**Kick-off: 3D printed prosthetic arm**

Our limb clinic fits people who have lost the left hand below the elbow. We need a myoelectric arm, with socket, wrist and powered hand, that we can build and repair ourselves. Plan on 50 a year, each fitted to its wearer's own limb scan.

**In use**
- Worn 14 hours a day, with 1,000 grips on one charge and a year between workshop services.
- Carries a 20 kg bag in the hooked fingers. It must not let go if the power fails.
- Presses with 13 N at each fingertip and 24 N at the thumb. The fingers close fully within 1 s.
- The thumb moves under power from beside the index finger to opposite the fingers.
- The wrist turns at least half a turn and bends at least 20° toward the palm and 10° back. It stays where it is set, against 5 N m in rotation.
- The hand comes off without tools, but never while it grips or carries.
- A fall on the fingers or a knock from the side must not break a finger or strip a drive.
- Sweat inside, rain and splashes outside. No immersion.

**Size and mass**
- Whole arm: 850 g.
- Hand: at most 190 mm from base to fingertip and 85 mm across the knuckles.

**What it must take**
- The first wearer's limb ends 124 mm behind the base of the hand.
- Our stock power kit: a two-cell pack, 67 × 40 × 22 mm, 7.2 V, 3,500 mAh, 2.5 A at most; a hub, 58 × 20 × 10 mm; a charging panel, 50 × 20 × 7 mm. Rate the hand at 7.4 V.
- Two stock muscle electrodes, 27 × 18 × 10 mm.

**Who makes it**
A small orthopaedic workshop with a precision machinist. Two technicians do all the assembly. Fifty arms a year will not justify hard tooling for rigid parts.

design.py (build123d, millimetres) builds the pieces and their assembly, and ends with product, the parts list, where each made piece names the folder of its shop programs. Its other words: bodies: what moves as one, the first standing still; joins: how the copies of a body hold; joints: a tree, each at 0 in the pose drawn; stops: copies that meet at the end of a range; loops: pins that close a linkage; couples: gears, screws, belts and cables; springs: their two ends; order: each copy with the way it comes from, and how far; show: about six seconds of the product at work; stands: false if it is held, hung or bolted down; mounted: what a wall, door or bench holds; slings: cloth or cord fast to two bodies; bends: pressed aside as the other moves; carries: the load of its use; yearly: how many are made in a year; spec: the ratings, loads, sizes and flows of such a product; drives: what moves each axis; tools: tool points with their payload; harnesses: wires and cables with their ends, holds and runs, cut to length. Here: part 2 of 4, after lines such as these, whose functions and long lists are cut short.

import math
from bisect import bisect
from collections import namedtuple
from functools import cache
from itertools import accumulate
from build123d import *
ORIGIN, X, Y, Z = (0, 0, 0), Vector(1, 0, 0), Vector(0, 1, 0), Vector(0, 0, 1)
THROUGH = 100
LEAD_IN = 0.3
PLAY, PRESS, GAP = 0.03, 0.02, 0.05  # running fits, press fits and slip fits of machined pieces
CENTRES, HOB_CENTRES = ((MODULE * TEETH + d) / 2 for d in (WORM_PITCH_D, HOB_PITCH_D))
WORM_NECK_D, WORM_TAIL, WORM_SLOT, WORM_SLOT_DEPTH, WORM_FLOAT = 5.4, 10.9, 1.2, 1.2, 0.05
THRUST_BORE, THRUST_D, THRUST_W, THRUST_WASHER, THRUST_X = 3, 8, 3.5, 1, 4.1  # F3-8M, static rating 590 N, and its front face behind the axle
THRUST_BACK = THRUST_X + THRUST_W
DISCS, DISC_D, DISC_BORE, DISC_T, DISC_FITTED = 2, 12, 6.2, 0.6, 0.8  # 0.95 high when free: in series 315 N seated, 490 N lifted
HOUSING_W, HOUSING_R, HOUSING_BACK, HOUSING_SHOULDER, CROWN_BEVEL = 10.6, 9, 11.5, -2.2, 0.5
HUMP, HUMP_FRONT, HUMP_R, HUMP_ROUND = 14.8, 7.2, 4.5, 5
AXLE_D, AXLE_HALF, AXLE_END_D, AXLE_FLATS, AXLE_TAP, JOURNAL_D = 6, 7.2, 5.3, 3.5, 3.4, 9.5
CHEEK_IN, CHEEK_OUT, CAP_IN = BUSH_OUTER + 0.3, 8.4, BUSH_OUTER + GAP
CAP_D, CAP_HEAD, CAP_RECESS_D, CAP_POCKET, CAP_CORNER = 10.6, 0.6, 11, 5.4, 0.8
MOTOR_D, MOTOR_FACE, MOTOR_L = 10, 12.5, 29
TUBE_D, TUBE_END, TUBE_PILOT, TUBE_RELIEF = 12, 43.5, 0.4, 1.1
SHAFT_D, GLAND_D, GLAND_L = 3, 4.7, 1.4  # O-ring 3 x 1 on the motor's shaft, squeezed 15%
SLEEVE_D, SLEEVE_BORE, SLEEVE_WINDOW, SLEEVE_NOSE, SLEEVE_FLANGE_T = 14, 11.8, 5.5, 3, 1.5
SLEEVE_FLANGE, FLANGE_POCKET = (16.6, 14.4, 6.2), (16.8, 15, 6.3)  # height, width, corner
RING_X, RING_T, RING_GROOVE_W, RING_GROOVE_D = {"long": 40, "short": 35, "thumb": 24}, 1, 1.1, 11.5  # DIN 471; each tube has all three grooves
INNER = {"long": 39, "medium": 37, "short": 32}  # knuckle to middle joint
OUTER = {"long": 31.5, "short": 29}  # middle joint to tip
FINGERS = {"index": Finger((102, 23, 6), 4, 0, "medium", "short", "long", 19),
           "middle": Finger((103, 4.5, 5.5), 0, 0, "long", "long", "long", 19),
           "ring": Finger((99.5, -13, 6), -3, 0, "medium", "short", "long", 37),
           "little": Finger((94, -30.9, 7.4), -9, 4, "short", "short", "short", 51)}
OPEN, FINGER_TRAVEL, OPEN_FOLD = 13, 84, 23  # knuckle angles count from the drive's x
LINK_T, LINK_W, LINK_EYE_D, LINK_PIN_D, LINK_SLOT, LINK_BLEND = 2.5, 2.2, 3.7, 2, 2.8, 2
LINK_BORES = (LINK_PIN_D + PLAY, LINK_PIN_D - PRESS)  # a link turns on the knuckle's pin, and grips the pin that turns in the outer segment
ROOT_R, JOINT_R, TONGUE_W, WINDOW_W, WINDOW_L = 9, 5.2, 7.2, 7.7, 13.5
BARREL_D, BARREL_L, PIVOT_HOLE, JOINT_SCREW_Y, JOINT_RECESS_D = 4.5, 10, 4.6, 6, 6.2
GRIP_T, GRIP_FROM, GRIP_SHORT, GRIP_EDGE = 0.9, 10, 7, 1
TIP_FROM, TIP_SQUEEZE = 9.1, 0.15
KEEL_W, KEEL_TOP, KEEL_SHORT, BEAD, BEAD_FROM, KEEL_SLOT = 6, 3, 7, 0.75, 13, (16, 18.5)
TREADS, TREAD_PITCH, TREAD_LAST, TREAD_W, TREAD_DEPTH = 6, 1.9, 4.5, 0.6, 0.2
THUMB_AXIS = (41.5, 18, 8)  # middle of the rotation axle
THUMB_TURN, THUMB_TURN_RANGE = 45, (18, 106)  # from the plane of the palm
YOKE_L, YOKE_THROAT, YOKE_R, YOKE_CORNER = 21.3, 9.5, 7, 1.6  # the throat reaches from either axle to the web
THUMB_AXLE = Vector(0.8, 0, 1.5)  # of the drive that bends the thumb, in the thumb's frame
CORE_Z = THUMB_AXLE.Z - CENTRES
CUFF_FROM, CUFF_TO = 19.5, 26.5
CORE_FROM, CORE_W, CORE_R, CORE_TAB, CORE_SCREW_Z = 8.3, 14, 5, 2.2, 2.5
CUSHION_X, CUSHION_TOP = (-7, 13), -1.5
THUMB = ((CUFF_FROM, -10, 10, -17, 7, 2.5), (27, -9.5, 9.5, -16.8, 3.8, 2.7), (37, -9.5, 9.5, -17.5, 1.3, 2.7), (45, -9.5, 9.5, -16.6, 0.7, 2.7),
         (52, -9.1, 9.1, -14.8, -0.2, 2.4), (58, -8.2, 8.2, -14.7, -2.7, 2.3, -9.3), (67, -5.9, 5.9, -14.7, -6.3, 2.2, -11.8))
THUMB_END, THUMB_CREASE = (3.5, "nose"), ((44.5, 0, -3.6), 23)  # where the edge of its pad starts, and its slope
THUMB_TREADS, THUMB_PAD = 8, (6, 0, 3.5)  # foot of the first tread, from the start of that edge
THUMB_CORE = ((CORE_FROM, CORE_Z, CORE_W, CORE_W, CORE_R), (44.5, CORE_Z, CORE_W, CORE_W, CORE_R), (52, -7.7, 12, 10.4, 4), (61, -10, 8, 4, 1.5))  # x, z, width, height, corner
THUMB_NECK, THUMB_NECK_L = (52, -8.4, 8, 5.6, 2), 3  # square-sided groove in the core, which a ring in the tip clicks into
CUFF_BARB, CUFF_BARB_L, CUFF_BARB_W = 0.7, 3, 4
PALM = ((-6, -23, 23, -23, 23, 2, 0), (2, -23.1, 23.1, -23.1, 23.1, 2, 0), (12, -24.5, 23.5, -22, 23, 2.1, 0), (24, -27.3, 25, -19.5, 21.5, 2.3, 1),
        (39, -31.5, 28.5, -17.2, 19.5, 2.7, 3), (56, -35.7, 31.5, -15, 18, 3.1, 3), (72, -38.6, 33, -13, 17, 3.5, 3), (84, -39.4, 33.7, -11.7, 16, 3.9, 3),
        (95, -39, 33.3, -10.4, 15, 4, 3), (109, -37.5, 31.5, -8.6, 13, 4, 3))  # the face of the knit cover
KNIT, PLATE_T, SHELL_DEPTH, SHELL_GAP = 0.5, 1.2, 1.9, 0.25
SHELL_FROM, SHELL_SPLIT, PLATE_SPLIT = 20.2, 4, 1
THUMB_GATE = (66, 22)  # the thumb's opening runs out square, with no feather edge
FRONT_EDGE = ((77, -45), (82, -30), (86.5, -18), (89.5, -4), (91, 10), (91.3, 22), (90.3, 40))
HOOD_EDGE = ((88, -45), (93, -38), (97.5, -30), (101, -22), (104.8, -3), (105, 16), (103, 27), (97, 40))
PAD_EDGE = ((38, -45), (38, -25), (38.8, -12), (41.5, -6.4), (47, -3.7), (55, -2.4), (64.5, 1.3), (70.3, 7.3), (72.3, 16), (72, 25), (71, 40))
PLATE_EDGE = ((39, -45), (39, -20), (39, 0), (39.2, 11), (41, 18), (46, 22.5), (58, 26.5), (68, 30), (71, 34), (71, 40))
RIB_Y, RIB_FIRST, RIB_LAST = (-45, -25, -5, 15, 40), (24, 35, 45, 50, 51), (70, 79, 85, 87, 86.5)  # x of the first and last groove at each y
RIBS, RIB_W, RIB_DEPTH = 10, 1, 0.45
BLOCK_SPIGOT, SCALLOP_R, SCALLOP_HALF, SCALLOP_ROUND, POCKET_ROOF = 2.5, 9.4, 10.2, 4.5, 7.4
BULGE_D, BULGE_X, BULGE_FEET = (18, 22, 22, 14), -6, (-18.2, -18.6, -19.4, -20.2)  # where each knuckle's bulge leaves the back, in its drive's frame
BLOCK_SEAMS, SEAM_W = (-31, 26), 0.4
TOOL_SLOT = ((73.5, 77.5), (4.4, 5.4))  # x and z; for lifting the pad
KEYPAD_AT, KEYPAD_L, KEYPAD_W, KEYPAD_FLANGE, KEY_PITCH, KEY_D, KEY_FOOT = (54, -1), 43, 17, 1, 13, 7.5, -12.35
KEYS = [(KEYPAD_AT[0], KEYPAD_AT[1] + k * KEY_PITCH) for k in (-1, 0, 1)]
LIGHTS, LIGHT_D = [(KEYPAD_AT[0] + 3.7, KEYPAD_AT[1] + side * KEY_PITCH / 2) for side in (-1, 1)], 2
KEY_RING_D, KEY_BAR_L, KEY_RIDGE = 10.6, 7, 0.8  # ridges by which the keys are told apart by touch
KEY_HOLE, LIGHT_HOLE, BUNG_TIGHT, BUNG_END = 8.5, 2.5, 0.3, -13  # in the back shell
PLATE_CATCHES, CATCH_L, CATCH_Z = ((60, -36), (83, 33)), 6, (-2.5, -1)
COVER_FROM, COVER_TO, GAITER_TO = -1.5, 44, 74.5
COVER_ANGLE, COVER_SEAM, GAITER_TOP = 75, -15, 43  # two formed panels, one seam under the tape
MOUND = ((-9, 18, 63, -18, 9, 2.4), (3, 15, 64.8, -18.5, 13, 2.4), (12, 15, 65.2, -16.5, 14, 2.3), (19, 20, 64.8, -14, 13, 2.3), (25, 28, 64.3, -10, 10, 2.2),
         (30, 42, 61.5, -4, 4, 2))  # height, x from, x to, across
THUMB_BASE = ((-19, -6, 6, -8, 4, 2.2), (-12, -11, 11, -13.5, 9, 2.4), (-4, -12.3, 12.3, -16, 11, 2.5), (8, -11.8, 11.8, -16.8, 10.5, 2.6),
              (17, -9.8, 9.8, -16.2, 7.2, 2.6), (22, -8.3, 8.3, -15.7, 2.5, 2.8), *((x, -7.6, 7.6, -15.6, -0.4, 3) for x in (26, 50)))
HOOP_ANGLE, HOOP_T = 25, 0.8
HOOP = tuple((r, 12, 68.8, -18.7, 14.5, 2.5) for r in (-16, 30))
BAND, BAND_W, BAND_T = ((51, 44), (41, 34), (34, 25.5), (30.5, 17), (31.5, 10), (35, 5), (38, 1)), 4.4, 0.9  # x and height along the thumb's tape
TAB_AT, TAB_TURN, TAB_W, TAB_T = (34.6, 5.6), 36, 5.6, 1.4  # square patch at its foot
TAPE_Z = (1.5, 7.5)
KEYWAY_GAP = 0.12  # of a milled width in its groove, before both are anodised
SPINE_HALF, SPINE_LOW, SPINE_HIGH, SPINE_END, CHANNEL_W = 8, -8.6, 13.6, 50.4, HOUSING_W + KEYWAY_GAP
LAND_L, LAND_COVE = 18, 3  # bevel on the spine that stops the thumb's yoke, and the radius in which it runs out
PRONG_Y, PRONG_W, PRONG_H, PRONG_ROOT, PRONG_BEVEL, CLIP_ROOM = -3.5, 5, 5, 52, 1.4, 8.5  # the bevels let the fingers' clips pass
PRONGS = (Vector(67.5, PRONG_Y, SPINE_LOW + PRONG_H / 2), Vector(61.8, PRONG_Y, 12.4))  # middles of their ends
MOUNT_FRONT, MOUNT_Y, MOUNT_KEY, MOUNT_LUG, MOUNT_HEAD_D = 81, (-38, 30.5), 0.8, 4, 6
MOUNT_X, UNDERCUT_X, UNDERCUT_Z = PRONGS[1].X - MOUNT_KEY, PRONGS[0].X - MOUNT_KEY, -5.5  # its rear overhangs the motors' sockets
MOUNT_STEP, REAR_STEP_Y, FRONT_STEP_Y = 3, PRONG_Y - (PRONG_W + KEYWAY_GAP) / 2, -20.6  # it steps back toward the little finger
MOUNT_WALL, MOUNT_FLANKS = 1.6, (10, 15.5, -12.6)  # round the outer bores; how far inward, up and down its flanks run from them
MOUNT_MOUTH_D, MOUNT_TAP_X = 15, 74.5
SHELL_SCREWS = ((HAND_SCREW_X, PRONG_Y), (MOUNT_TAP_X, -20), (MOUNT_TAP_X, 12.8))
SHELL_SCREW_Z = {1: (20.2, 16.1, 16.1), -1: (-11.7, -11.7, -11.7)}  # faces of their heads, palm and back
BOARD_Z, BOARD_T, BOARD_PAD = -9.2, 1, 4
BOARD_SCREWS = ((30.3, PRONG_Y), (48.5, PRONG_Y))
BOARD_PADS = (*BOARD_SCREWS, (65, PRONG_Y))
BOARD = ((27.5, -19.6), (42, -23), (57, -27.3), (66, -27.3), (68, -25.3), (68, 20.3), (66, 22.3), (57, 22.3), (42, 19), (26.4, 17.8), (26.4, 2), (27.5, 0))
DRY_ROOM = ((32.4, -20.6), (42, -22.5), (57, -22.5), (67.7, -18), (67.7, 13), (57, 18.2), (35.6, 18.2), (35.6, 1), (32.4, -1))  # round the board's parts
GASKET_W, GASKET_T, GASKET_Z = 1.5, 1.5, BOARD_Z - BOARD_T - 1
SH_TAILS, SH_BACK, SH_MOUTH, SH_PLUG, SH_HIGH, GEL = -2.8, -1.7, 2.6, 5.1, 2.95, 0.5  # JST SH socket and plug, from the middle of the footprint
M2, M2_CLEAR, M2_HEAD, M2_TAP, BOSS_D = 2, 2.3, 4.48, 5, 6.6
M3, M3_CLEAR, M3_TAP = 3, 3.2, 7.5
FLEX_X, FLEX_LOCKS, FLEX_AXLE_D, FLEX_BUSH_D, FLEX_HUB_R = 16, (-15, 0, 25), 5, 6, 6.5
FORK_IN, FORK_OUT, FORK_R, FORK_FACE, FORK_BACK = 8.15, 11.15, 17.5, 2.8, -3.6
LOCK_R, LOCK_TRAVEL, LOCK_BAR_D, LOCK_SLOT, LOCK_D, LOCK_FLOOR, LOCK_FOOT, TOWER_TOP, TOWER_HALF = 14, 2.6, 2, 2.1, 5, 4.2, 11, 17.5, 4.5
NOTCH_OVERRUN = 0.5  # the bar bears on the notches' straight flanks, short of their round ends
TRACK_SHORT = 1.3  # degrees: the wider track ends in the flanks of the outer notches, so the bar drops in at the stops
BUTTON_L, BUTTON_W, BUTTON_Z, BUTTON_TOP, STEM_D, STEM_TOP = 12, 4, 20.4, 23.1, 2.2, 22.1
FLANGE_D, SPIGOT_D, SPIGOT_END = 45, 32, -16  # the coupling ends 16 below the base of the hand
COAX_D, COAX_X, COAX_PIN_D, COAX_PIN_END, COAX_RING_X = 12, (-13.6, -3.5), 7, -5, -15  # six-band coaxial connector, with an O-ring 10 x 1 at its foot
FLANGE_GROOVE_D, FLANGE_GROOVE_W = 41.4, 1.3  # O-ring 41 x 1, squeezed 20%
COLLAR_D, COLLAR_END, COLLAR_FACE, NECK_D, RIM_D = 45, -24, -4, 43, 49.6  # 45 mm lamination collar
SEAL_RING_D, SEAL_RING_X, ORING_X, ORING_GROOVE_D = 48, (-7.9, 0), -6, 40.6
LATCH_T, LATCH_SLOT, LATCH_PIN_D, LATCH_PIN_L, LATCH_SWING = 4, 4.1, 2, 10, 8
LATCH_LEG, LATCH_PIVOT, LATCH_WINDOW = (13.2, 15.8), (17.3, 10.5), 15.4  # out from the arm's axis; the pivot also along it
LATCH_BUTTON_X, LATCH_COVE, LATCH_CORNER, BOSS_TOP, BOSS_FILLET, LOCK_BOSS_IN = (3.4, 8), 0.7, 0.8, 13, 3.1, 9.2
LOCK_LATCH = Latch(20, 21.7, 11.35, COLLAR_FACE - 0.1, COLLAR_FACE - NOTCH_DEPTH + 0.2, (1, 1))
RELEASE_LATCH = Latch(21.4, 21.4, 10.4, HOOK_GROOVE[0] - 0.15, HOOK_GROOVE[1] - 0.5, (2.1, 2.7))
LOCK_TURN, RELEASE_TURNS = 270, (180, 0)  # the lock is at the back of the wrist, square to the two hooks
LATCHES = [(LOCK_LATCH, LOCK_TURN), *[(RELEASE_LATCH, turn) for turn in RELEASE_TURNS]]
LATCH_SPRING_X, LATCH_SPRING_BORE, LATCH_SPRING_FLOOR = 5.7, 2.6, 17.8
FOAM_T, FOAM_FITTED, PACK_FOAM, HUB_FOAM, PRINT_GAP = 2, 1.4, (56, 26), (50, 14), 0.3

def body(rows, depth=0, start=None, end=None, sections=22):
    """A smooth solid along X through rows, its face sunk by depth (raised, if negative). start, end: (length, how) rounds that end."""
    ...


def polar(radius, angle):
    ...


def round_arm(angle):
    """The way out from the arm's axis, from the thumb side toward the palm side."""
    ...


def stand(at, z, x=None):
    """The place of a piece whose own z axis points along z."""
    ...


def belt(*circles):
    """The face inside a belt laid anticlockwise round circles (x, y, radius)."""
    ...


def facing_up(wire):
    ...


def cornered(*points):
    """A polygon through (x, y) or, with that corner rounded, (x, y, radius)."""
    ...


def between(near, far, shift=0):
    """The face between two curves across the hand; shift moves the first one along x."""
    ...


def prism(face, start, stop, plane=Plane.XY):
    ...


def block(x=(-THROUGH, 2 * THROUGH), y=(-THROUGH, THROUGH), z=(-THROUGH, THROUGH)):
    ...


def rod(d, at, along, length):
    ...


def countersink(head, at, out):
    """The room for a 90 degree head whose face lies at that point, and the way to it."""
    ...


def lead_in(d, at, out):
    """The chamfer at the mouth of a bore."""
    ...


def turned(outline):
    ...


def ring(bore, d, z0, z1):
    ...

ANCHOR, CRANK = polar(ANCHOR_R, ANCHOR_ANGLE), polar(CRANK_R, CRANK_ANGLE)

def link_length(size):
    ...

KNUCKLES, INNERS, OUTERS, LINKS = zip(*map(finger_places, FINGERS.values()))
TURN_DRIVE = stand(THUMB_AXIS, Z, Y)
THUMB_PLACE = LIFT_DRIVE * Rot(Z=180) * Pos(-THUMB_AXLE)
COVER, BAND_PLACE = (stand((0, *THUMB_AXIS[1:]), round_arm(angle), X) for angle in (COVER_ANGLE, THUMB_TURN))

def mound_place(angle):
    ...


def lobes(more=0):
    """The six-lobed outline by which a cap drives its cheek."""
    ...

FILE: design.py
def make_gearmotor_shaft():
    with BuildPart() as piece:
        with BuildSketch(Plane.XY.offset(-MOTOR_FACE - 3)):
            Circle(SHAFT_D / 2)
        extrude(amount=3 + GLAND_L)
        with BuildSketch(piece.faces().sort_by(Axis.Z)[-1]):
            Circle(SHAFT_D / 2)
            Rectangle(SHAFT_D, WORM_SLOT - GAP, mode=Mode.INTERSECT)
        extrude(amount=WORM_SLOT_DEPTH)
    return piece.part


def make_thrust_bearing_inner():
    """The washer that turns with the worm."""
    return ring(THRUST_BORE, THRUST_D - 0.2, -THRUST_X - THRUST_WASHER, -THRUST_X)


def make_thrust_bearing_outer():
    """Balls, cage and the washer that stands still."""
    with BuildPart() as piece:
        add([ring(THRUST_BORE + 0.2, THRUST_D, -THRUST_BACK, THRUST_WASHER - THRUST_BACK), ring(THRUST_BORE + 0.6, THRUST_D - 0.6, -THRUST_BACK, -THRUST_X - THRUST_WASHER - PLAY)])
    return piece.part


def make_disc_spring():
    return turned([(DISC_BORE, DISC_FITTED - DISC_T), (DISC_D, 0), (DISC_D, DISC_T), (DISC_BORE, DISC_FITTED)])


# ---- Fingers
def inner_skin(size, depth=0):
    length = INNER[size]
    rows = ((-ROOT_R, -CHEEK_OUT, CHEEK_OUT, -ROOT_R, ROOT_R, 4.5, 0), (4, -CHEEK_OUT, CHEEK_OUT, -ROOT_R, 8.7, 4.2, 0), (13, -8.1, 8.1, -8.8, 7.3, 3.1, 0),
            (length - 8, -7.5, 7.5, -7.7, 5.6, 3, 0), (length + JOINT_R, -7.2, 7.2, -6.8, JOINT_R, 3.6, 0))
    return body(rows, depth, (ROOT_R, "y"), (JOINT_R, "y"))


def grip_zone(size):
    return block(x=(GRIP_FROM, INNER[size] - GRIP_SHORT), z=(GRIP_EDGE, THROUGH))


def link_window(size):
    start = INNER[size] - WINDOW_L + WINDOW_W / 2
    return prism(belt((start, 0, WINDOW_W / 2), (THROUGH, 0, WINDOW_W / 2)), -3, THROUGH)


@cache
def inner_segment(size):
    length = INNER[size]
    with BuildPart() as piece:
        add(inner_skin(size))
        add(grip_zone(size).cut(inner_skin(size, GRIP_T)), mode=Mode.SUBTRACT)
        with BuildSketch(Plane.XZ):  # fork round the knuckle housing
            add(cornered((-12, -12), (9.5, -12), (9.5, -7.6), (11.5, -4.2), (12.2, -1), (12.2, 1.2), (8, 5.9), (5, 8.1), (5, 12), (-12, 12)))
        extrude(amount=CHEEK_IN, both=True, mode=Mode.SUBTRACT)
        with BuildSketch(Plane.XZ):  # way of the link, and fork round the outer segment
            add(cornered((8, -8.6), (12, -6.9), (length - 8, -5.6), (length - 2.5, -5.6), (length - 2.5, -12), (length + 9, -12), (length + 9, 4.1), (length - 9, 4.1), (8, 4.6)))
        extrude(amount=WINDOW_W / 2, both=True, mode=Mode.SUBTRACT)
        add(link_window(size), mode=Mode.SUBTRACT)
        with BuildSketch(Plane.XZ):
            add(lobes(-PRESS))  # this seat and the barrel's are milled after printing
            with Locations((length, 0)):
                Circle(1.6)
        extrude(amount=THROUGH, both=True, mode=Mode.SUBTRACT)
        add(rod(BARREL_D, (length, -BARREL_L / 2, 0), Y, BARREL_L), mode=Mode.SUBTRACT)
        for out in (Y, -Y):
            add([rod(CAP_RECESS_D, out * (CHEEK_OUT - CAP_HEAD), out, 3), rod(JOINT_RECESS_D, X * length + out * JOINT_SCREW_Y, out, 3)], mode=Mode.SUBTRACT)
    return piece.part


def inner_half(size, side):
    with BuildPart() as piece:
        add(inner_segment(size))
        split(bisect_by=Plane(origin=(0, 0, 0), z_dir=Y * side))
    return piece.part


def make_long_radial_half():
    return inner_half("long", 1)


def make_long_ulnar_half():
    return inner_half("long", -1)


def make_medium_radial_half():
    return inner_half("medium", 1)


def make_medium_ulnar_half():
    return inner_half("medium", -1)


def make_short_radial_half():
    return inner_half("short", 1)


def make_short_ulnar_half():
    return inner_half("short", -1)


def grip(size):
    with BuildPart() as piece:
        add(inner_skin(size))
        add(grip_zone(size), mode=Mode.INTERSECT)
        add(inner_skin(size, GRIP_T), mode=Mode.SUBTRACT)
        add(link_window(size), mode=Mode.SUBTRACT)
    return piece.part


def make_long_grip():
    return grip("long")


def make_medium_grip():
    return grip("medium")


def make_short_grip():
    return grip("short")


def outer_skin(size, depth=0):
    rows = ((-JOINT_R, -7.2, 7.2, -JOINT_R, JOINT_R, 3.4, 0), (7, -7.2, 7.2, -6.5, 5.6, 3, 0), (14, -7.3, 7.3, -6.3, 6.2, 2.7, 0), (OUTER[size], -6.9, 6.9, -4.6, 5.6, 2.5, 0))
    return body(rows, depth, (JOINT_R, "y"), (6.5, "dome"))


def tip_zone(size, squeeze=0):
    """What belongs to the rubber tip: the palm side and the end, less the keel that it clicks on to."""
    length = OUTER[size]
    with BuildPart() as keel:
        with BuildSketch(Plane.YZ.offset(TIP_FROM)):
            Rectangle(KEEL_W - 2 * squeeze, 2 * KEEL_TOP)
        extrude(amount=length - KEEL_SHORT - TIP_FROM)
        with BuildSketch(Plane.YZ.offset(BEAD_FROM)):  # the beads hold the tip down
            with Locations((0, KEEL_TOP - 1)):
                SlotOverall(KEEL_W + 2 * BEAD, 2.4)
        extrude(amount=length - KEEL_SHORT - BEAD_FROM)
        add(block(x=KEEL_SLOT), mode=Mode.SUBTRACT)  # its rib in this slot keeps it from sliding off the end
    with BuildPart() as zone:
        with BuildSketch(Plane.XZ):
            add(cornered((TIP_FROM + 1, 20), (TIP_FROM + 1, 2.5), (TIP_FROM + 3, -0.6), (length - 6.5, -1.2), (length - 3.5, -8), (length + 20, -8), (length + 20, 20)))
        extrude(amount=20, both=True)
        add(keel.part, mode=Mode.SUBTRACT)
    return zone.part


def outer_segment(size):
    with BuildPart() as piece:
        add(outer_skin(size))
        add(tip_zone(size), mode=Mode.SUBTRACT)
        cheeks = cornered((-9, -9), (2.4, -9), (5.7, -1.5), (TIP_FROM + 0.6, 6), (TIP_FROM + 0.6, 9), (-9, 9))
        add([prism(cheeks, side * TONGUE_W / 2, side * THROUGH, Plane.XZ) for side in (1, -1)], mode=Mode.SUBTRACT)
        with BuildSketch(Plane.XZ):  # slot for the link, open to the rubber tip
            add(cornered((-9, 1.5), (2.8, 1.5), (4.2, -0.2), (TIP_FROM + 1, -0.2), (TIP_FROM + 1, 9), (-9, 9)))
        extrude(amount=LINK_SLOT / 2 + 0.1, both=True, mode=Mode.SUBTRACT)
        with BuildSketch(Plane.XZ):
            Circle((PIVOT_HOLE - PLAY) / 2)  # both are opened to size after printing
            with Locations(CRANK):
                Circle((LINK_PIN_D + PLAY / 2) / 2)
        extrude(amount=THROUGH, both=True, mode=Mode.SUBTRACT)
    return piece.part


def make_long_outer_segment():
    return outer_segment("long")


def make_short_outer_segment():
    return outer_segment("short")


def tip(size):
    with BuildPart() as treads:
        with Locations(*[(OUTER[size] - TREAD_LAST - k * TREAD_PITCH, 0, 2) for k in range(TREADS)]):
            Box(TREAD_W, 20, 10, align=(Align.CENTER, Align.CENTER, Align.MIN))
        add(outer_skin(size, TREAD_DEPTH), mode=Mode.SUBTRACT)
    with BuildPart() as piece:
        add(outer_skin(size))
        add(tip_zone(size, TIP_SQUEEZE), mode=Mode.INTERSECT)
        add(treads.part, mode=Mode.SUBTRACT)
    return piece.part


def make_long_tip():
    return tip("long")


def make_short_tip():
    return tip("short")


def link_outline(size):
    length = link_length(size)
    with BuildSketch() as outline:
        Rectangle(length, LINK_W, align=(Align.MIN, Align.CENTER))
        with Locations((0, 0), (length, 0)):
            Circle(LINK_EYE_D / 2)
        fillet([v for v in outline.vertices() if abs(abs(v.Y) - LINK_W / 2) < 1e-6], LINK_BLEND)
    return outline.face()


def link(size):
    with BuildPart() as piece:
        with BuildSketch():
            add(link_outline(size))
            for x, d in zip((0, link_length(size)), LINK_BORES):
                with Locations((x, 0)):
                    Circle(d / 2, mode=Mode.SUBTRACT)
        extrude(amount=LINK_T)
    return piece.part


def make_long_link():
    return link("long")


def make_medium_link():
    return link("medium")


def make_short_link():
    return link("short")


BARREL = [(3, BARREL_L / 2), (BARREL_D - 0.5, BARREL_L / 2), (BARREL_D - 0.06, BARREL_L / 2 - 0.2), (BARREL_D - 0.06, 0.2 - BARREL_L / 2), (BARREL_D - 0.5, -BARREL_L / 2), (3, -BARREL_L / 2)]


def make_pivot_barrel():
    return turned(BARREL)


# ---- Thumb
def yoke_outline():
    """Seen along one axle: the cheek on that axle, and the fork of the other one."""
    with BuildSketch() as outline:
        add(belt((0, 0, YOKE_R), (YOKE_THROAT, -CHEEK_OUT, 0), (YOKE_L + YOKE_R, -CHEEK_OUT, 0), (YOKE_L + YOKE_R, CHEEK_OUT, 0), (YOKE_THROAT, CHEEK_OUT, 0)))
        with Locations((YOKE_L - YOKE_THROAT, 0)):
            RectangleRounded(2 * YOKE_L, 2 * CHEEK_IN, YOKE_CORNER, align=(Align.MIN, Align.CENTER), mode=Mode.SUBTRACT)
    return outline.face()


YOKE_ENDS = (Plane.XZ, Plane(origin=(YOKE_L, 0, 0), x_dir=-X, z_dir=Z))


def cap_seat():
    """The lobed hole for a cap, open to the end of the fork."""
    with BuildSketch() as seat:
        add(lobes(PLAY / 2))
        Rectangle(YOKE_R + 2, AXLE_FLATS + 0.3, align=(Align.MAX, Align.CENTER))
    return seat.face()


def make_thumb_yoke():
    """Two crossed forks. Each is open for the flats of its axle, and locked on it by two caps."""
    with BuildPart() as piece:
        for end, mode in zip(YOKE_ENDS, (Mode.ADD, Mode.INTERSECT)):
            with BuildSketch(end):
                add(yoke_outline())
            extrude(amount=CHEEK_OUT, both=True, mode=mode)
        for end in YOKE_ENDS:
            with BuildSketch(end):
                add(cap_seat())
            extrude(amount=THROUGH, both=True, mode=Mode.SUBTRACT)
            add([rod(CAP_RECESS_D, end.origin + out * (CHEEK_OUT - CAP_HEAD), out, 3) for out in (end.z_dir, -end.z_dir)], mode=Mode.SUBTRACT)
    return piece.part


@cache
def thumb_bone(squeeze=0):
    back = CORE_Z - CORE_W / 2
    with BuildPart() as bone:
        for x, z, width, height, corner in THUMB_CORE:
            with BuildSketch(Plane.YZ.offset(x)):
                with Locations((0, z)):
                    RectangleRounded(width - 2 * squeeze, height - 2 * squeeze, corner - squeeze)
        loft(ruled=True)
        x, z, width, height, corner = THUMB_NECK
        with BuildSketch(Plane.YZ.offset(x)):
            with Locations((0, z)):
                Circle(CORE_W)
                RectangleRounded(width - 2 * squeeze, height - 2 * squeeze, corner - squeeze, mode=Mode.SUBTRACT)
        extrude(amount=THUMB_NECK_L, mode=Mode.SUBTRACT)
        with BuildSketch(Plane.XZ):  # the cuff clicks over it
            add(cornered((CUFF_TO, back + 1), (CUFF_TO, back - CUFF_BARB), (CUFF_TO + CUFF_BARB_L, back), (CUFF_TO + CUFF_BARB_L, back + 1)))
        extrude(amount=CUFF_BARB_W / 2, both=True)
    return bone.part


LEAD_SLIT = Pos(THUMB_AXLE.X, 0, CORE_Z) * Rot(X=-45)  # its z axis points out through the slit in which the motor's lead runs back
CORE_SCREW = stand(THUMB_AXLE + (HOUSING_BACK + CORE_TAB, 0, CORE_SCREW_Z), X)


def make_thumb_core():
    """Slides over the motor tube, is keyed on the housing, and is held by one screw through its tab."""
    with BuildPart() as piece:
        add(thumb_bone())
        with BuildSketch(Plane.YZ.offset(THUMB_AXLE.X + HOUSING_BACK)):
            add(belt((-CORE_R, CORE_Z, 0), (CORE_R, CORE_Z, 0), (0, CORE_SCREW.position.Z, 2.6)))
        extrude(amount=CORE_TAB)
        add(rod(M2_CLEAR, CORE_SCREW.position, -X, CORE_TAB), mode=Mode.SUBTRACT)
        add(rod(TUBE_D + 0.15, LEAD_SLIT.position, X, TUBE_END + 0.5), mode=Mode.SUBTRACT)
        with Locations(THUMB_AXLE):
            Box(2 * HOUSING_BACK, HOUSING_W + 0.15, THROUGH, mode=Mode.SUBTRACT)
        add(LEAD_SLIT * block(x=(0, TUBE_END + 7), y=(-1.4, 1.4), z=(-2, THROUGH)), mode=Mode.SUBTRACT)
    return piece.part


def cushion_face():
    return body(THUMB_BASE, KNIT + GAP) & block(CUSHION_X, z=(-THROUGH, CUSHION_TOP))


def cushion_room():
    """What the housing, the yoke and the core take of the cushion."""
    with BuildPart() as room:
        for x0, x1, width, floor, corner in ((CUSHION_X[0], CORE_FROM, HOUSING_W, HUMP - THUMB_AXLE.Z, HUMP_ROUND),
                                             (CUSHION_X[0], CORE_FROM + 0.5, 2 * CHEEK_OUT + 0.6, YOKE_R + 0.5, 0.5), (CORE_FROM, CUSHION_X[1], CORE_W, CORE_W / 2 - CORE_Z, CORE_R)):
            with BuildSketch(Plane.YZ.offset(x0)):
                add(cornered((-width / 2, CUSHION_TOP), (-width / 2, -floor, corner), (width / 2, -floor, corner), (width / 2, CUSHION_TOP)))
            extrude(amount=x1 - x0)
    return room.part


def make_thumb_cushion():
    """Fills out the gaiter, and takes blows from the side."""
    with BuildPart() as piece:
        add(cushion_face())
        add(cushion_room(), mode=Mode.SUBTRACT)
    return piece.part


def beyond_gaiter():
    return THUMB_PLACE.inverse() * COVER * block(z=(GAITER_TOP + 0.2, THROUGH))


def thumb_room():
    """The hollow of the thumb's tip: the core, and the neck of the gaiter round it."""
    with BuildPart() as room:
        with BuildSketch(Plane.YZ.offset(CUFF_FROM)):
            with Locations((0, CORE_Z)):
                RectangleRounded(CORE_W + 2 * KNIT, CORE_W + 2 * KNIT, CORE_R + KNIT)
        extrude(amount=TUBE_END)
        add(beyond_gaiter(), mode=Mode.SUBTRACT)
        add(thumb_bone(TIP_SQUEEZE))
    return room.part


def thumb_body(depth=0):
    return body(THUMB, depth, end=THUMB_END, sections=44)


def thumb_skin():
    with BuildPart() as grooves:
        with Locations(Pos(THUMB_CREASE[0]) * Rot(Y=THUMB_CREASE[1])):
            Box(20, 30, TREAD_W, align=(Align.MIN, Align.CENTER, Align.CENTER))
            with Locations(*[Vector(THUMB_PAD) + X * k * TREAD_PITCH for k in range(THUMB_TREADS)]):
                Box(TREAD_W, 30, 10, align=(Align.CENTER, Align.CENTER, Align.MIN))
        add(thumb_body(TREAD_DEPTH), mode=Mode.SUBTRACT)
    with BuildPart() as piece:
        add(thumb_body())
        split(bisect_by=Plane.YZ.offset(CUFF_TO))
        add(grooves.part, mode=Mode.SUBTRACT)
    return piece.part


def make_thumb_tip():
    with BuildPart() as piece:
        add(thumb_skin())
        add(thumb_room(), mode=Mode.SUBTRACT)
    return piece.part


def make_thumb_cuff():
    """Is bonded to the neck of the gaiter, and comes off with it. It clicks on to the core."""
    with BuildPart() as piece:
        add(thumb_body())
        split(bisect_by=Plane.YZ.offset(CUFF_TO), keep=Keep.BOTTOM)
        add(body(THUMB_BASE).cut(beyond_gaiter()), mode=Mode.SUBTRACT)
        add(thumb_bone(), mode=Mode.SUBTRACT)
        add(THUMB_PLACE.inverse() * BAND_PLACE * band_zone(), mode=Mode.SUBTRACT)
        add(THUMB_PLACE.inverse() * mound_place(THUMB_TURN) * body(MOUND), mode=Mode.SUBTRACT)
    return piece.part


# ---- Frame of the hand
PRONG_THROAT = [(PRONG_ROOT, end.Z + side * PRONG_H / 2, 3.3) for end, side in zip(PRONGS, (1, -1))]
PRONG_TOP = PRONGS[1].Z + PRONG_H / 2


def spine_outline():
    (lower, upper), (low, high) = PRONGS, PRONG_THROAT
    return cornered((FLEX_X - FLEX_HUB_R, BOARD_Z, 8), (lower.X, BOARD_Z), (lower.X, low[1]), low, high, (upper.X, high[1]), (upper.X, PRONG_TOP),
                    (PRONG_ROOT, PRONG_TOP, 4), (PRONG_ROOT - 5, SPINE_HIGH, 4), (FLEX_X + TOWER_HALF + 9, SPINE_HIGH, 4), (FLEX_X + TOWER_HALF + 6, TOWER_TOP, 1),
                    (FLEX_X - TOWER_HALF, TOWER_TOP, 2), (FLEX_X - FLEX_HUB_R, 0, 8))


def prong_gap(more=0):
    (x, low, corner), (_, high, _) = PRONG_THROAT
    return cornered((MOUNT_TAP_X, low - more), (MOUNT_TAP_X, high + more), (x - more, high + more, corner + more), (x - more, low - more, corner + more))


def lock_slot():
    with BuildSketch() as slot:
        with Locations((FLEX_X, LOCK_R - LOCK_TRAVEL / 2)):
            SlotOverall(LOCK_TRAVEL + LOCK_BAR_D, LOCK_SLOT, rotation=90)
    return slot.face()


THUMB_SEAT_D, THUMB_SEAT = TUBE_D + PLAY, Vector(THUMB_AXIS[0], SPINE_HALF, THUMB_AXIS[2] - CENTRES)
SPINE_BORES = {FLEX_BUSH_D: [X * FLEX_X + out * SPINE_HALF for out in (Y, -Y)], THUMB_SEAT_D: [THUMB_SEAT]}  # their mouths
YOKE_TAPER = math.degrees(math.atan2(CHEEK_OUT, YOKE_THROAT) - math.asin(YOKE_R / math.hypot(YOKE_THROAT, CHEEK_OUT)))
LAND = Plane(origin=THUMB_AXIS, x_dir=X, z_dir=round_arm(THUMB_TURN_RANGE[1] + YOKE_TAPER))  # z runs along the flanks of the yoke's cheeks, y away from the spine


def make_spine():
    """Carries the wrist axle and its lock, the thumb's drive, the board and, on two prongs, the knuckle mount."""
    thumb_x, thumb_y, _ = THUMB_AXIS
    with BuildPart() as piece:
        with BuildSketch(Plane.XZ):
            add(spine_outline())
            add(lock_slot(), mode=Mode.SUBTRACT)
            for d, (centre, *_) in SPINE_BORES.items():
                with Locations((centre.X, centre.Z)):
                    Circle(d / 2, mode=Mode.SUBTRACT)
        extrude(amount=SPINE_HALF, both=True)
        add([lead_in(d, mouth, out) for d, mouths in SPINE_BORES.items() for mouth, out in zip(mouths, (Y, -Y))], mode=Mode.SUBTRACT)
        add(block((SPINE_END, THROUGH), (PRONG_Y + PRONG_W / 2, THROUGH)), mode=Mode.SUBTRACT)
        add(block((thumb_x - CLIP_ROOM, THROUGH), (-THROUGH, PRONG_Y - PRONG_W / 2)), mode=Mode.SUBTRACT)  # the clip of the thumb's drive bears on this face
        for side in (1, -1):
            face = Plane.XZ.offset(side * PRONG_W / 2 - PRONG_Y)
            loft([face * prong_gap(PRONG_BEVEL), face.offset(-side * PRONG_BEVEL) * prong_gap()], mode=Mode.SUBTRACT)
        with Locations((thumb_x, thumb_y - HOUSING_BACK)):  # channel that keeps the thumb's drive from turning
            Box(CHANNEL_W, SPINE_HALF, THROUGH, align=(Align.CENTER, Align.MIN, Align.CENTER), mode=Mode.SUBTRACT)
        with BuildSketch(LAND):  # both cheeks of the yoke land flat here, at the closed end of the thumb's rotation
            RectangleRounded(LAND_L + 2 * LAND_COVE, 2 * YOKE_R, LAND_COVE)
        extrude(amount=YOKE_L, mode=Mode.SUBTRACT)
        with BuildSketch(Plane.XY.offset(SPINE_LOW)):  # all but three pads stands clear of the board
            Rectangle(2 * THROUGH, THROUGH)
            with Locations(*BOARD_PADS):
                Rectangle(BOARD_PAD, BOARD_PAD, mode=Mode.SUBTRACT)
        extrude(amount=-1, mode=Mode.SUBTRACT)
        add(rod(LOCK_D, (FLEX_X, 0, LOCK_FLOOR), Z, THROUGH), mode=Mode.SUBTRACT)
        add([*(rod(M2, *hole) for hole in SPINE_TAPS), *(rod(M3, *hole) for hole in PRONG_TAPS)], mode=Mode.SUBTRACT)
    return piece.part


SPINE_TAPS = [*(((x, y, BOARD_Z), Z, 3.8) for x, y in BOARD_SCREWS), ((*SHELL_SCREWS[0], SPINE_LOW), Z, M2_TAP + 0.5), ((*SHELL_SCREWS[0], TOWER_TOP), -Z, M2_TAP)]
PRONG_TAPS = [(end, -X, M3_TAP) for end in PRONGS]
MOUNT_TAPS = [((x, y, z), way, 4.2) for x, y in SHELL_SCREWS[1:] for z, way in ((SPINE_LOW, Z), (SPINE_HIGH, -Z))]


def mount_outline(more=0):
    """Seen along the arm, before its ends are rounded. The gable is the lug of the upper screw."""
    (left, right), low, high = MOUNT_Y, SPINE_LOW - more, SPINE_HIGH + more
    gable = [(PRONG_Y + y, z) for y, z in ((15, high), (PRONG_W, PRONG_TOP), (-PRONG_W, PRONG_TOP), (-15, high))]
    return cornered((left - more, low), (right + more, low), (right + more, high), *[(*corner, 6) for corner in gable], (left - more, high))


# Under the sleeves' flanges: z along the bore, y toward the palm
SEATS = [knuckle * stand((SLEEVE_FLANGE_T - RING_X[finger.sleeve], 0, -CENTRES), X, Y) for knuckle, finger in zip(KNUCKLES, FINGERS.values())]
OUTWARD = (1, 0, 0, -1)  # the side on which a bore lies at an end of the mount
MOUTHS = [Plane.YZ.offset(MOUNT_FRONT - MOUNT_STEP * (side < 0)).intersect(Axis.Z.located(seat)) for seat, side in zip(SEATS, OUTWARD)]
MOUNT_HEADS = (Vector(MOUNT_FRONT, PRONG_Y, PRONGS[0].Z), PRONGS[1] + X * MOUNT_LUG)

def mount_end(side, more=0):
    """An end of the mount, seen along its bore, so that the wall is as thick at the mouth as at the seat."""
    inward, up, down = MOUNT_FLANKS
    return belt(*[(0, 0, SLEEVE_D / 2 + MOUNT_WALL + more), (-side * inward, up + more, 0), (-side * inward, down - more, 0)][::side])


def flange_seat(side):
    """A pocket that clocks the flange; at an end of the mount, a face and one wall."""
    height, width, corner = FLANGE_POCKET
    with BuildSketch() as seat:
        if side:
            with Locations((side * (width - SLEEVE_D / 2 - MOUNT_WALL), 0)):
                Rectangle(2 * width, 2 * height)
        else:
            RectangleRounded(width, height, corner)
    return seat.face()


def prong_grooves():
    """Seen along the arm: the lower one ends under the web between two bores, the upper one runs through."""
    half = (PRONG_W + KEYWAY_GAP) / 2
    return [belt((PRONG_Y, SPINE_LOW - half, half), (PRONG_Y, top, half)) for top in (PRONG_THROAT[0][1] - PRONG_BEVEL, PRONG_TOP + half)]


def make_knuckle_mount():
    with BuildPart() as piece:
        with BuildSketch(Plane.YZ.offset(MOUNT_FRONT)):
            add(mount_outline())
            with Locations(*[(end.Y, end.Z) for end in PRONGS]):
                Circle(M3_CLEAR / 2, mode=Mode.SUBTRACT)
        extrude(amount=MOUNT_X - MOUNT_STEP - MOUNT_FRONT)
        add([block((0, MOUNT_X), (REAR_STEP_Y, THROUGH)), block((MOUNT_FRONT - MOUNT_STEP, THROUGH), (-THROUGH, FRONT_STEP_Y))], mode=Mode.SUBTRACT)
        add([block((0, UNDERCUT_X), z=(-THROUGH, UNDERCUT_Z)), block((MOUNT_HEADS[1].X, THROUGH), z=(SPINE_HIGH, THROUGH))], mode=Mode.SUBTRACT)
        add(rod(MOUNT_HEAD_D, MOUNT_HEADS[1], X, THROUGH), mode=Mode.SUBTRACT)
        for groove, end in zip(prong_grooves(), PRONGS):
            add(prism(groove, 0, end.X, Plane.YZ), mode=Mode.SUBTRACT)
        for seat, side, mouth in zip(SEATS, OUTWARD, MOUTHS):
            for cut in (prism(flange_seat(side), -THROUGH, 0), rod(SLEEVE_D, ORIGIN, Z, THROUGH), lead_in(SLEEVE_D - 0.2, ORIGIN, -Z)):
                add(seat * cut, mode=Mode.SUBTRACT)
            add(countersink(MOUNT_MOUTH_D, mouth, X), mode=Mode.SUBTRACT)
            if side:
                add(seat * block(sorted((-side * MOUNT_FLANKS[0], side * THROUGH))).cut(prism(mount_end(side), -THROUGH, THROUGH)), mode=Mode.SUBTRACT)
        add([rod(M2, at, way, depth) for at, way, depth in MOUNT_TAPS], mode=Mode.SUBTRACT)
    return piece.part


def make_control_board():
    """Varnished. It is the lid of a dry room in the back shell, in which all its parts lie but the sockets."""
    with BuildPart() as piece:
        with BuildSketch():
            Polygon(*BOARD, align=None)
            with Locations(*BOARD_SCREWS):
                Circle(1.1, mode=Mode.SUBTRACT)
        extrude(amount=BOARD_T)
    return piece.part


def gasket_outline():
    with BuildSketch() as outline:
        add(cornered(*[(x, y, 2) for x, y in DRY_ROOM]))
        offset(amount=-GASKET_W, mode=Mode.SUBTRACT)
    return outline.face()


def make_board_gasket():
    """Closed-cell and self-adhesive; squeezed by a third."""
    with BuildPart() as piece:
        extrude(gasket_outline(), GASKET_T, Z)
    return piece.part


def socket_seal(pins):
    """Gel that is poured over a mated socket, its solder tails and the ends of its wires. It peels off for service."""
    top = SH_HIGH + GEL
    with BuildPart() as piece:
        with BuildSketch(Plane.YZ):
            add(cornered((SH_TAILS - GEL, 0), (SH_PLUG + GEL, 0), (SH_PLUG + GEL, top, GEL), (SH_BACK - GEL, top, GEL), (SH_TAILS - GEL, 2 * GEL)))
        extrude(amount=(pins + 2) / 2 + GEL, both=True)
        for half, along, high in ((pins / 2, (SH_TAILS, SH_BACK), GEL), ((pins + 2) / 2, (SH_BACK, SH_MOUTH), SH_HIGH), ((pins + 1) / 2, (SH_MOUTH, SH_PLUG), SH_HIGH)):
            add(block((-half, half), along, (0, high)), mode=Mode.SUBTRACT)
        add(rod(0.9 * math.sqrt(pins), (0, SH_PLUG, SH_HIGH / 2), Y, GEL), mode=Mode.SUBTRACT)
    return piece.part


# ---- Palm
def keypad_outline(more=0):
    x, y = KEYPAD_AT
    return belt(*[(x, y + side * (KEYPAD_L - KEYPAD_W) / 2, KEYPAD_W / 2 + more) for side in (-1, 1)])


def catches(more=0):
    return [block((x - CATCH_L / 2 - more, x + CATCH_L / 2 + more), (y - 5, y + 5), (CATCH_Z[0] - more / 3, CATCH_Z[1] + more)) for x, y in PLATE_CATCHES]


def mount_room():
    return prism(mount_outline(SHELL_GAP), MOUNT_X - MOUNT_STEP, MOUTHS[-1].X + SHELL_GAP, Plane.YZ) & SEATS[-1] * prism(mount_end(-1, SHELL_GAP), -THROUGH, THROUGH)


@cache
def palm_casing():
    """Both shells, before they are parted."""
    with BuildPart() as sunk:  # where the cover and the keypad's flange lie on it
        add(block(x=(0, COVER_TO + 0.2)))
        add(COVER * block(x=(0, GAITER_TO + 0.2), z=(COVER_SEAM - 0.2, THROUGH)))
        add(prism(keypad_outline(KEYPAD_FLANGE + 0.1), -THROUGH, 0))
        add(body(PALM, KNIT + GAP), mode=Mode.SUBTRACT)
    with BuildPart() as room:
        add(body(PALM, SHELL_DEPTH))
        add(mount_room())
        add(prism(facing_up(Wire.make_polygon(BOARD).offset_2d(SHELL_GAP)), BOARD_Z - BOARD_T - SHELL_GAP, BOARD_Z))
        add(rod(MOUNT_HEAD_D, MOUNT_HEADS[1], X, M3 + PRINT_GAP))
        for (x, y), top in zip(SHELL_SCREWS, (TOWER_TOP, SPINE_HIGH, SPINE_HIGH)):
            add([rod(BOSS_D, (x, y, top), Z, 20), rod(BOSS_D, (x, y, SPINE_LOW), -Z, 20)], mode=Mode.SUBTRACT)
        add(prism(gasket_outline(), -THROUGH, GASKET_Z), mode=Mode.SUBTRACT)  # wall of the dry room
    with BuildPart() as piece:
        add(body(PALM, GAP))
        add(prism(between([(SHELL_FROM, y) for _, y in FRONT_EDGE], FRONT_EDGE), -THROUGH, THROUGH), mode=Mode.INTERSECT)
        add(sunk.part, mode=Mode.SUBTRACT)
        add(room.part, mode=Mode.SUBTRACT)
        add(mound_place(THUMB_TURN) * body(MOUND, KNIT), mode=Mode.SUBTRACT)
        for side, heights in SHELL_SCREW_Z.items():
            for (x, y), z in zip(SHELL_SCREWS, heights):
                add([rod(M2_CLEAR, (x, y, 0), Z * side, 30), *countersink(M2_HEAD + GAP, (x, y, z), Z * side)], mode=Mode.SUBTRACT)
    return piece.part


def make_palm_shell():
    with BuildPart() as piece:
        add(palm_casing())
        split(bisect_by=Plane.XY.offset(SHELL_SPLIT))
        add(block(x=(0, THUMB_GATE[0]), y=(THUMB_GATE[1], THROUGH)), mode=Mode.SUBTRACT)
    return piece.part


def make_back_shell():
    with BuildPart() as piece:
        add(palm_casing())
        split(bisect_by=Plane.XY.offset(SHELL_SPLIT), keep=Keep.BOTTOM)
        with BuildSketch():
            with Locations(*KEYS):
                Circle(KEY_HOLE / 2)
            with Locations(*LIGHTS):
                Circle(LIGHT_HOLE / 2)
        extrude(amount=-THROUGH, mode=Mode.SUBTRACT)
        add(catches(0.3), mode=Mode.SUBTRACT)
        add(Pos(Z=SHELL_SPLIT - MOUTHS[-1].Z) * mount_room(), mode=Mode.SUBTRACT)  # its rim passes the mount's end
        add(TURN_DRIVE * block((0, THROUGH), (-CHEEK_IN, CHEEK_IN), (3 - HUMP, 0)), mode=Mode.SUBTRACT)  # notch for the thumb's drive
    return piece.part


def make_back_plate():
    with BuildPart() as barbs:
        add(catches())
        add(body(PALM, KNIT), mode=Mode.SUBTRACT)
    with BuildPart() as piece:
        add(body(PALM, -PLATE_T))
        add(prism(between(PLATE_EDGE, FRONT_EDGE), -THROUGH, PLATE_SPLIT), mode=Mode.INTERSECT)
        add(body(PALM).cut(barbs.part), mode=Mode.SUBTRACT)
        add(prism(keypad_outline(), -THROUGH, 0), mode=Mode.SUBTRACT)
    return piece.part


def under_keypad():
    with BuildPart() as room:
        add(body(PALM, KNIT + GAP))
        add([rod(3, (x, y, KEY_FOOT), -Z, 10) for x, y in KEYS], mode=Mode.SUBTRACT)
        add([Pos(at) * ring(KEY_HOLE - 1.6, KEY_HOLE + BUNG_TIGHT, -20, BUNG_END) for at in KEYS], mode=Mode.SUBTRACT)
        add([rod(LIGHT_HOLE + BUNG_TIGHT, (x, y, BUNG_END), -Z, 10) for x, y in LIGHTS], mode=Mode.SUBTRACT)
    return room.part


def keypad_face():
    """Flange, panel, keys, their ridges and the thin windows of two lights, as a solid."""
    with BuildPart() as piece:
        add(body(PALM) & prism(keypad_outline(KEYPAD_FLANGE), -THROUGH, 0))
        add(body(PALM, 0.3 - PLATE_T) & prism(keypad_outline(), -THROUGH, 0))
        add([body(PALM, -0.2 - PLATE_T) & rod(KEY_D, (x, y, 0), -Z, THROUGH) for x, y in KEYS])
        with BuildSketch(mode=Mode.PRIVATE) as ridges:
            with Locations(KEYS[-1]):
                Circle(KEY_RING_D / 2)
                Circle(KEY_RING_D / 2 - KEY_RIDGE, mode=Mode.SUBTRACT)
            with Locations((KEYPAD_AT[0], KEYPAD_AT[1] - KEY_D / 2 - KEY_RIDGE - 0.2)):
                SlotOverall(KEY_BAR_L, KEY_RIDGE)
        add([body(PALM, -PLATE_T) & prism(ridge, -THROUGH, 0) for ridge in ridges.faces()])
        add([rod(LIGHT_D, (x, y, 0), -Z, THROUGH).cut(body(PALM, -0.3)) for x, y in LIGHTS], mode=Mode.SUBTRACT)
    return piece.part


def make_keypad():
    """Its collars and light pipes are pressed into the holes of the dry room, and seal them."""
    with BuildPart() as piece:
        add(keypad_face())
        add(under_keypad(), mode=Mode.SUBTRACT)
    return piece.part


def pad_face():
    """The ribbed outside of the palm pad, as a solid."""
    with BuildPart() as grooves:
        for k in range(RIBS):
            line = [(a + (b - a) * k / (RIBS - 1), y) for a, b, y in zip(RIB_FIRST, RIB_LAST, RIB_Y)]
            add(prism(between(line, line, -RIB_W), 9, 30))
        add(block(TOOL_SLOT[0], (-THROUGH, 0), TOOL_SLOT[1]))
        add(body(PALM, RIB_DEPTH - PLATE_T), mode=Mode.SUBTRACT)
    with BuildPart() as piece:
        add(body(PALM, -PLATE_T))
        add(prism(between(PAD_EDGE, FRONT_EDGE), PLATE_SPLIT, THROUGH), mode=Mode.INTERSECT)
        add(grooves.part, mode=Mode.SUBTRACT)
    return piece.part


def make_palm_pad():
    with BuildPart() as piece:
        add(pad_face())
        add(body(PALM), mode=Mode.SUBTRACT)
    return piece.part


def knuckle_room(knuckle):
    """What a finger sweeps, and its housing and sleeve take, in the knuckle block."""
    swing = (Vector(), polar(30, -24), polar(30, OPEN + FINGER_TRAVEL - 3))
    with BuildPart() as pocket:
        with BuildSketch(Plane.YZ):
            with Locations((0, -HUMP - 0.1)):
                RectangleRounded(HOUSING_W + 0.2, 3 * HUMP, HUMP_ROUND - 0.5, align=(Align.CENTER, Align.MIN))
        extrude(amount=20, both=True)
        split(bisect_by=Plane(knuckle.inverse() * Pos(Z=knuckle.position.Z + POCKET_ROOF)), keep=Keep.BOTTOM)  # its roof lies along the mould's pull
    with BuildPart() as room:
        with BuildSketch(Plane.XZ):
            add(belt(*[(p.X, p.Y, SCALLOP_R) for p in swing]))
        extrude(amount=SCALLOP_HALF, both=True)
        fillet(room.faces().filter_by(Axis.Y).edges(), SCALLOP_ROUND)
        with BuildSketch(Plane.XZ):  # leaves no feather edge at the sides of the hand
            add(belt(*[(p.X, p.Y, SCALLOP_R - 2.6) for p in swing]))
        extrude(amount=SCALLOP_HALF + 3, both=True)
        add(pocket.part)
        add(rod(SLEEVE_D + 0.4, (0.1 - HOUSING_BACK, 0, -CENTRES), -X, MOTOR_L))
    return room.part


def make_knuckle_block():
    """Closes the front of the palm and hoods the knuckles; its flat-sided pockets keep the drives from turning."""
    with BuildPart() as piece:
        add(body(PALM, -PLATE_T))
        for knuckle, d, foot in zip(KNUCKLES, BULGE_D, BULGE_FEET):
            add(Pos((knuckle * Pos(BULGE_X, 0, foot)).position) * Rot(Y=-1) * rod(d, (-15, 0, d / 2), X, 35))
        add(prism(between(FRONT_EDGE, HOOD_EDGE), -THROUGH, THROUGH), mode=Mode.INTERSECT)
        add([block((70, 100), (y, y + SEAM_W), (10, 20)).cut(body(PALM, SEAM_W - PLATE_T)) for y in BLOCK_SEAMS], mode=Mode.SUBTRACT)
        add(body(PALM, SHELL_DEPTH) & prism(between(FRONT_EDGE, [(x + 1, y) for x, y in FRONT_EDGE], -BLOCK_SPIGOT), -THROUGH, SHELL_SPLIT + 6))
        split(bisect_by=Plane.YZ.offset(MOUNT_FRONT - MOUNT_STEP))
        for knuckle in KNUCKLES:
            add(knuckle * knuckle_room(knuckle), mode=Mode.SUBTRACT)
    return piece.part


# ---- Knit cover
def button_outline(more=0):
    return belt(*[(FLEX_X, side * (BUTTON_L - BUTTON_W) / 2, BUTTON_W / 2 + more) for side in (-1, 1)])


@cache
def thumb_mound(depth):
    with BuildPart() as mound:
        add(mound_place(THUMB_TURN) * body(MOUND, depth))
        add(THUMB_PLACE * body(THUMB_BASE, depth))
    return mound.part


@cache
def glove(depth):
    """The hand as the cover clothes it, in the cover's frame: its face at depth 0, the last under it at KNIT."""
    with BuildPart() as last:
        add(COVER.inverse() * body(PALM, depth))
        add(COVER.inverse() * thumb_mound(depth))
        add(COVER.inverse() * prism(button_outline(KNIT + 0.1 - depth), 0, BUTTON_TOP + KNIT - depth))
    return last.part


def cover_panel(zone):
    with BuildPart() as piece:
        add(glove(0))
        add(zone, mode=Mode.INTERSECT)
        add(glove(KNIT), mode=Mode.SUBTRACT)
    return piece.part


def make_wrist_cover():
    return cover_panel(block(x=(COVER_FROM, COVER_TO), z=(-THROUGH, COVER_SEAM)))


def make_thumb_gaiter():
    return cover_panel(block(x=(COVER_FROM, GAITER_TO), z=(COVER_SEAM, GAITER_TOP)))


def make_thumb_hoop():
    with BuildPart() as piece:
        add(body(PALM, -HOOP_T))
        add(mound_place(HOOP_ANGLE) * body(HOOP), mode=Mode.INTERSECT)
        add(body(PALM), mode=Mode.SUBTRACT)
        add(thumb_mound(0), mode=Mode.SUBTRACT)
    return piece.part


@cache
def band_zone():
    """The strip of the gaiter that the thumb's band covers, in the band's frame."""
    with BuildPart() as zone:
        with BuildSketch(Plane.XZ):
            with BuildLine():
                Spline(*BAND)
            trace(line_width=BAND_W)
        extrude(amount=30)
        add(BAND_PLACE.inverse() * THUMB_PLACE * block(x=(CUFF_TO - 2, THROUGH)), mode=Mode.SUBTRACT)
        add(BAND_PLACE.inverse() * body(PALM, -HOOP_T), mode=Mode.SUBTRACT)
    return zone.part


def band_face(band, tab):
    """The mound under the band and its tab, raised by so much."""
    with BuildPart() as piece:
        with BuildSketch(Plane.XZ):
            with Locations(TAB_AT):
                RectangleRounded(TAB_W, TAB_W, 0.6, rotation=TAB_TURN)
        extrude(amount=30)
        add(BAND_PLACE.inverse() * body(PALM, -HOOP_T), mode=Mode.SUBTRACT)
        add(BAND_PLACE.inverse() * thumb_mound(-tab), mode=Mode.INTERSECT)
        add(BAND_PLACE.inverse() * thumb_mound(-band) & band_zone())
    return piece.part


def make_thumb_band():
    with BuildPart() as piece:
        add(band_face(BAND_T, TAB_T))
        add(BAND_PLACE.inverse() * thumb_mound(0), mode=Mode.SUBTRACT)
    return piece.part


def make_seam_tape():
    with BuildPart() as piece:
        add(body(PALM, -KNIT))
        add(block((SEAL_RING_X[1] + 0.5, PAD_EDGE[0][0] - 0.5), (-THROUGH, 0), TAPE_Z), mode=Mode.INTERSECT)
        add(body(PALM), mode=Mode.SUBTRACT)
    return piece.part


# ---- Wrist
FORK_TOP, WINDOW_END = FLEX_X + FLEX_HUB_R + 1.5, FORK_FACE - 0.3
FORK = [(COAX_D + 2 * LEAD_IN, SPIGOT_END), (SPIGOT_D - 1, SPIGOT_END), (SPIGOT_D - GAP - PLAY, SPIGOT_END + 0.5), (SPIGOT_D - GAP - PLAY, FORK_BACK), (NECK_D - 0.5, FORK_BACK),
        (NECK_D + 0.1, FORK_BACK + LEAD_IN), (NECK_D + 0.1, COVER_FROM - FLANGE_GROOVE_W), (FLANGE_GROOVE_D, COVER_FROM - FLANGE_GROOVE_W), (FLANGE_GROOVE_D, COVER_FROM),
        (FLANGE_D, COVER_FROM), (FLANGE_D, FORK_FACE), (COAX_D, FORK_FACE), (COAX_D, SPIGOT_END + LEAD_IN)]


def cheek_outline():
    """A cheek of the fork, seen along the axle from its middle: x along the arm, y toward the palm."""
    with BuildSketch() as outline:
        with BuildLine():
            foot, horn, hub = FORK_FACE - FLEX_X, polar(FORK_R, 64), polar(FLEX_HUB_R, 0)
            Polyline((0, FORK_R), (foot, FORK_R), (foot, -FLEX_HUB_R), (0, -FLEX_HUB_R))
            CenterArc((0, 0), FLEX_HUB_R, -90, 90)
            Line(hub, horn)
            CenterArc((0, 0), FORK_R, 64, 26)
        make_face()
    return outline.face()


def lock_track():
    """The arc in which the lock bar swings, and three notches off it."""
    with BuildSketch() as track:
        swing = (FLEX_LOCKS[0] + TRACK_SHORT, 0, FLEX_LOCKS[-1] - TRACK_SHORT)
        SlotArc(Edge.make_three_point_arc(*[polar(LOCK_R - LOCK_TRAVEL, 90 + angle) for angle in swing]), LOCK_SLOT + 0.5)
        for angle in FLEX_LOCKS:
            with Locations(polar(LOCK_R + (NOTCH_OVERRUN - LOCK_TRAVEL) / 2, 90 + angle)):
                SlotCenterToCenter(LOCK_TRAVEL + NOTCH_OVERRUN, LOCK_SLOT, rotation=90 + angle)
    return track.face()


FORK_SIDE = Plane(origin=(0, 0, FLEX_X), x_dir=Z, z_dir=-X)


def cheek_foot(side):
    """A cheek and the boss of a release latch beside it, seen along the arm."""
    out, palm = RELEASE_LATCH.boss, LATCH_PIN_L / 2
    corners = ((FORK_IN, -FLEX_HUB_R), (out, -FLEX_HUB_R, 1), (out, palm, 1), (FORK_OUT, palm, BOSS_FILLET), (FORK_OUT, FORK_R), (FORK_IN, FORK_R))
    return cornered(*[(side * x, *rest) for x, *rest in corners])


def lock_boss():
    half = LATCH_PIN_L / 2
    return Rot(Z=LOCK_TURN) * belt((LOCK_BOSS_IN + half, 0, half), (LOCK_LATCH.boss - 1, 1 - half, 1), (LOCK_LATCH.boss - 1, half - 1, 1))


def latch_window(latch, turn):
    """Its ends are the latch's stops."""
    return Rot(Z=turn) * belt(*[(r, 0, LATCH_SLOT / 2) for r in (latch.window, LATCH_WINDOW)])


def latch_slot(turn):
    """The floor of the slot in a boss, on which the latch's spring stands."""
    return stand(polar(FORK_OUT, turn), polar(1, turn), Z) * belt((WINDOW_END, 0, LATCH_SLOT / 2), (FLEX_X, 0, LATCH_SLOT / 2))


LATCH_PINS = [Plane(origin=polar(LATCH_PIVOT[0], turn) + Z * LATCH_PIVOT[1], z_dir=polar(1, turn + 90)) for _, turn in LATCHES]  # across their middles


def make_wrist_fork():
    """Its z is the arm's axis and its x the flexion axis. The spigot turns in the plug carrier on two lands, and its end bears on the floor."""
    with BuildPart() as piece:
        add(turned(FORK))
        with BuildSketch(Plane.XY.offset(FORK_FACE)):
            add([cheek_foot(1), cheek_foot(-1), lock_boss()])
        extrude(amount=BOSS_TOP - FORK_FACE)
        with BuildSketch(FORK_SIDE.offset(FORK_IN), FORK_SIDE.offset(-FORK_OUT)):
            add(cheek_outline())
        extrude(amount=FORK_OUT - FORK_IN)
        with BuildSketch(FORK_SIDE):
            Circle((FLEX_AXLE_D - PRESS) / 2)
            add(lock_track())
        extrude(amount=FORK_OUT, both=True, mode=Mode.SUBTRACT)
        with BuildSketch(Plane.XY.offset(SPIGOT_END)):
            add([latch_window(*entry) for entry in LATCHES])
        extrude(amount=WINDOW_END - SPIGOT_END, mode=Mode.SUBTRACT)
        extrude([latch_slot(turn) for _, turn in LATCHES], FLANGE_D, mode=Mode.SUBTRACT)
        with BuildSketch(*LATCH_PINS):
            Circle((LATCH_PIN_D - PRESS) / 2)
        extrude(amount=FLEX_HUB_R, both=True, mode=Mode.SUBTRACT)
    return piece.part


def latch_corners(latch):
    """x out from the arm's axis, y along it. A cove over the catch lets the cutter finish its whole face, and keeps the leg off the notches."""
    (back, front), (tip, pivot), (low, high), (rise, run) = LATCH_LEG, LATCH_PIVOT, LATCH_BUTTON_X, latch.ramp
    catch = [(back, latch.end), (tip - rise, latch.end), (tip, latch.end + run), (tip, latch.face)]
    cove = [(front - LATCH_COVE, latch.face, LATCH_CORNER), (front - LATCH_COVE, latch.face + 1.4, LATCH_CORNER)]
    head = [(front, COVER_FROM), (front, low, LATCH_CORNER), (latch.button, low, 0.8), (latch.button, high, 1.5), (tip + 2.5, pivot + 2.5, 2), (tip - 2.5, pivot + 2.5, 2), (back, high)]
    return catch + cove + head


def lever(latch):
    with BuildPart() as piece:
        with BuildSketch():
            add(cornered(*latch_corners(latch)))
            with Locations(LATCH_PIVOT):
                Circle((LATCH_PIN_D + PLAY) / 2, mode=Mode.SUBTRACT)
        extrude(amount=LATCH_T)
        add(rod(LATCH_SPRING_BORE, (LATCH_SPRING_FLOOR, LATCH_SPRING_X, LATCH_T / 2), -X, LATCH_SPRING_FLOOR), mode=Mode.SUBTRACT)
    return piece.part


def make_lock_latch():
    """Its tooth locks the wrist's rotation and nothing else. Its button stands proud under the cover; pressed, it lets the hand turn on both hooks."""
    return lever(LOCK_LATCH)


def make_release_latch():
    """Its hook lies inside the pivot, so a pull draws it further in. Its button lies flush in the slot of its boss, which takes the squeeze of a grasp.
    With a fingernail in each of the two slots, the hand pulls off the arm and off the coaxial plug."""
    return lever(RELEASE_LATCH)
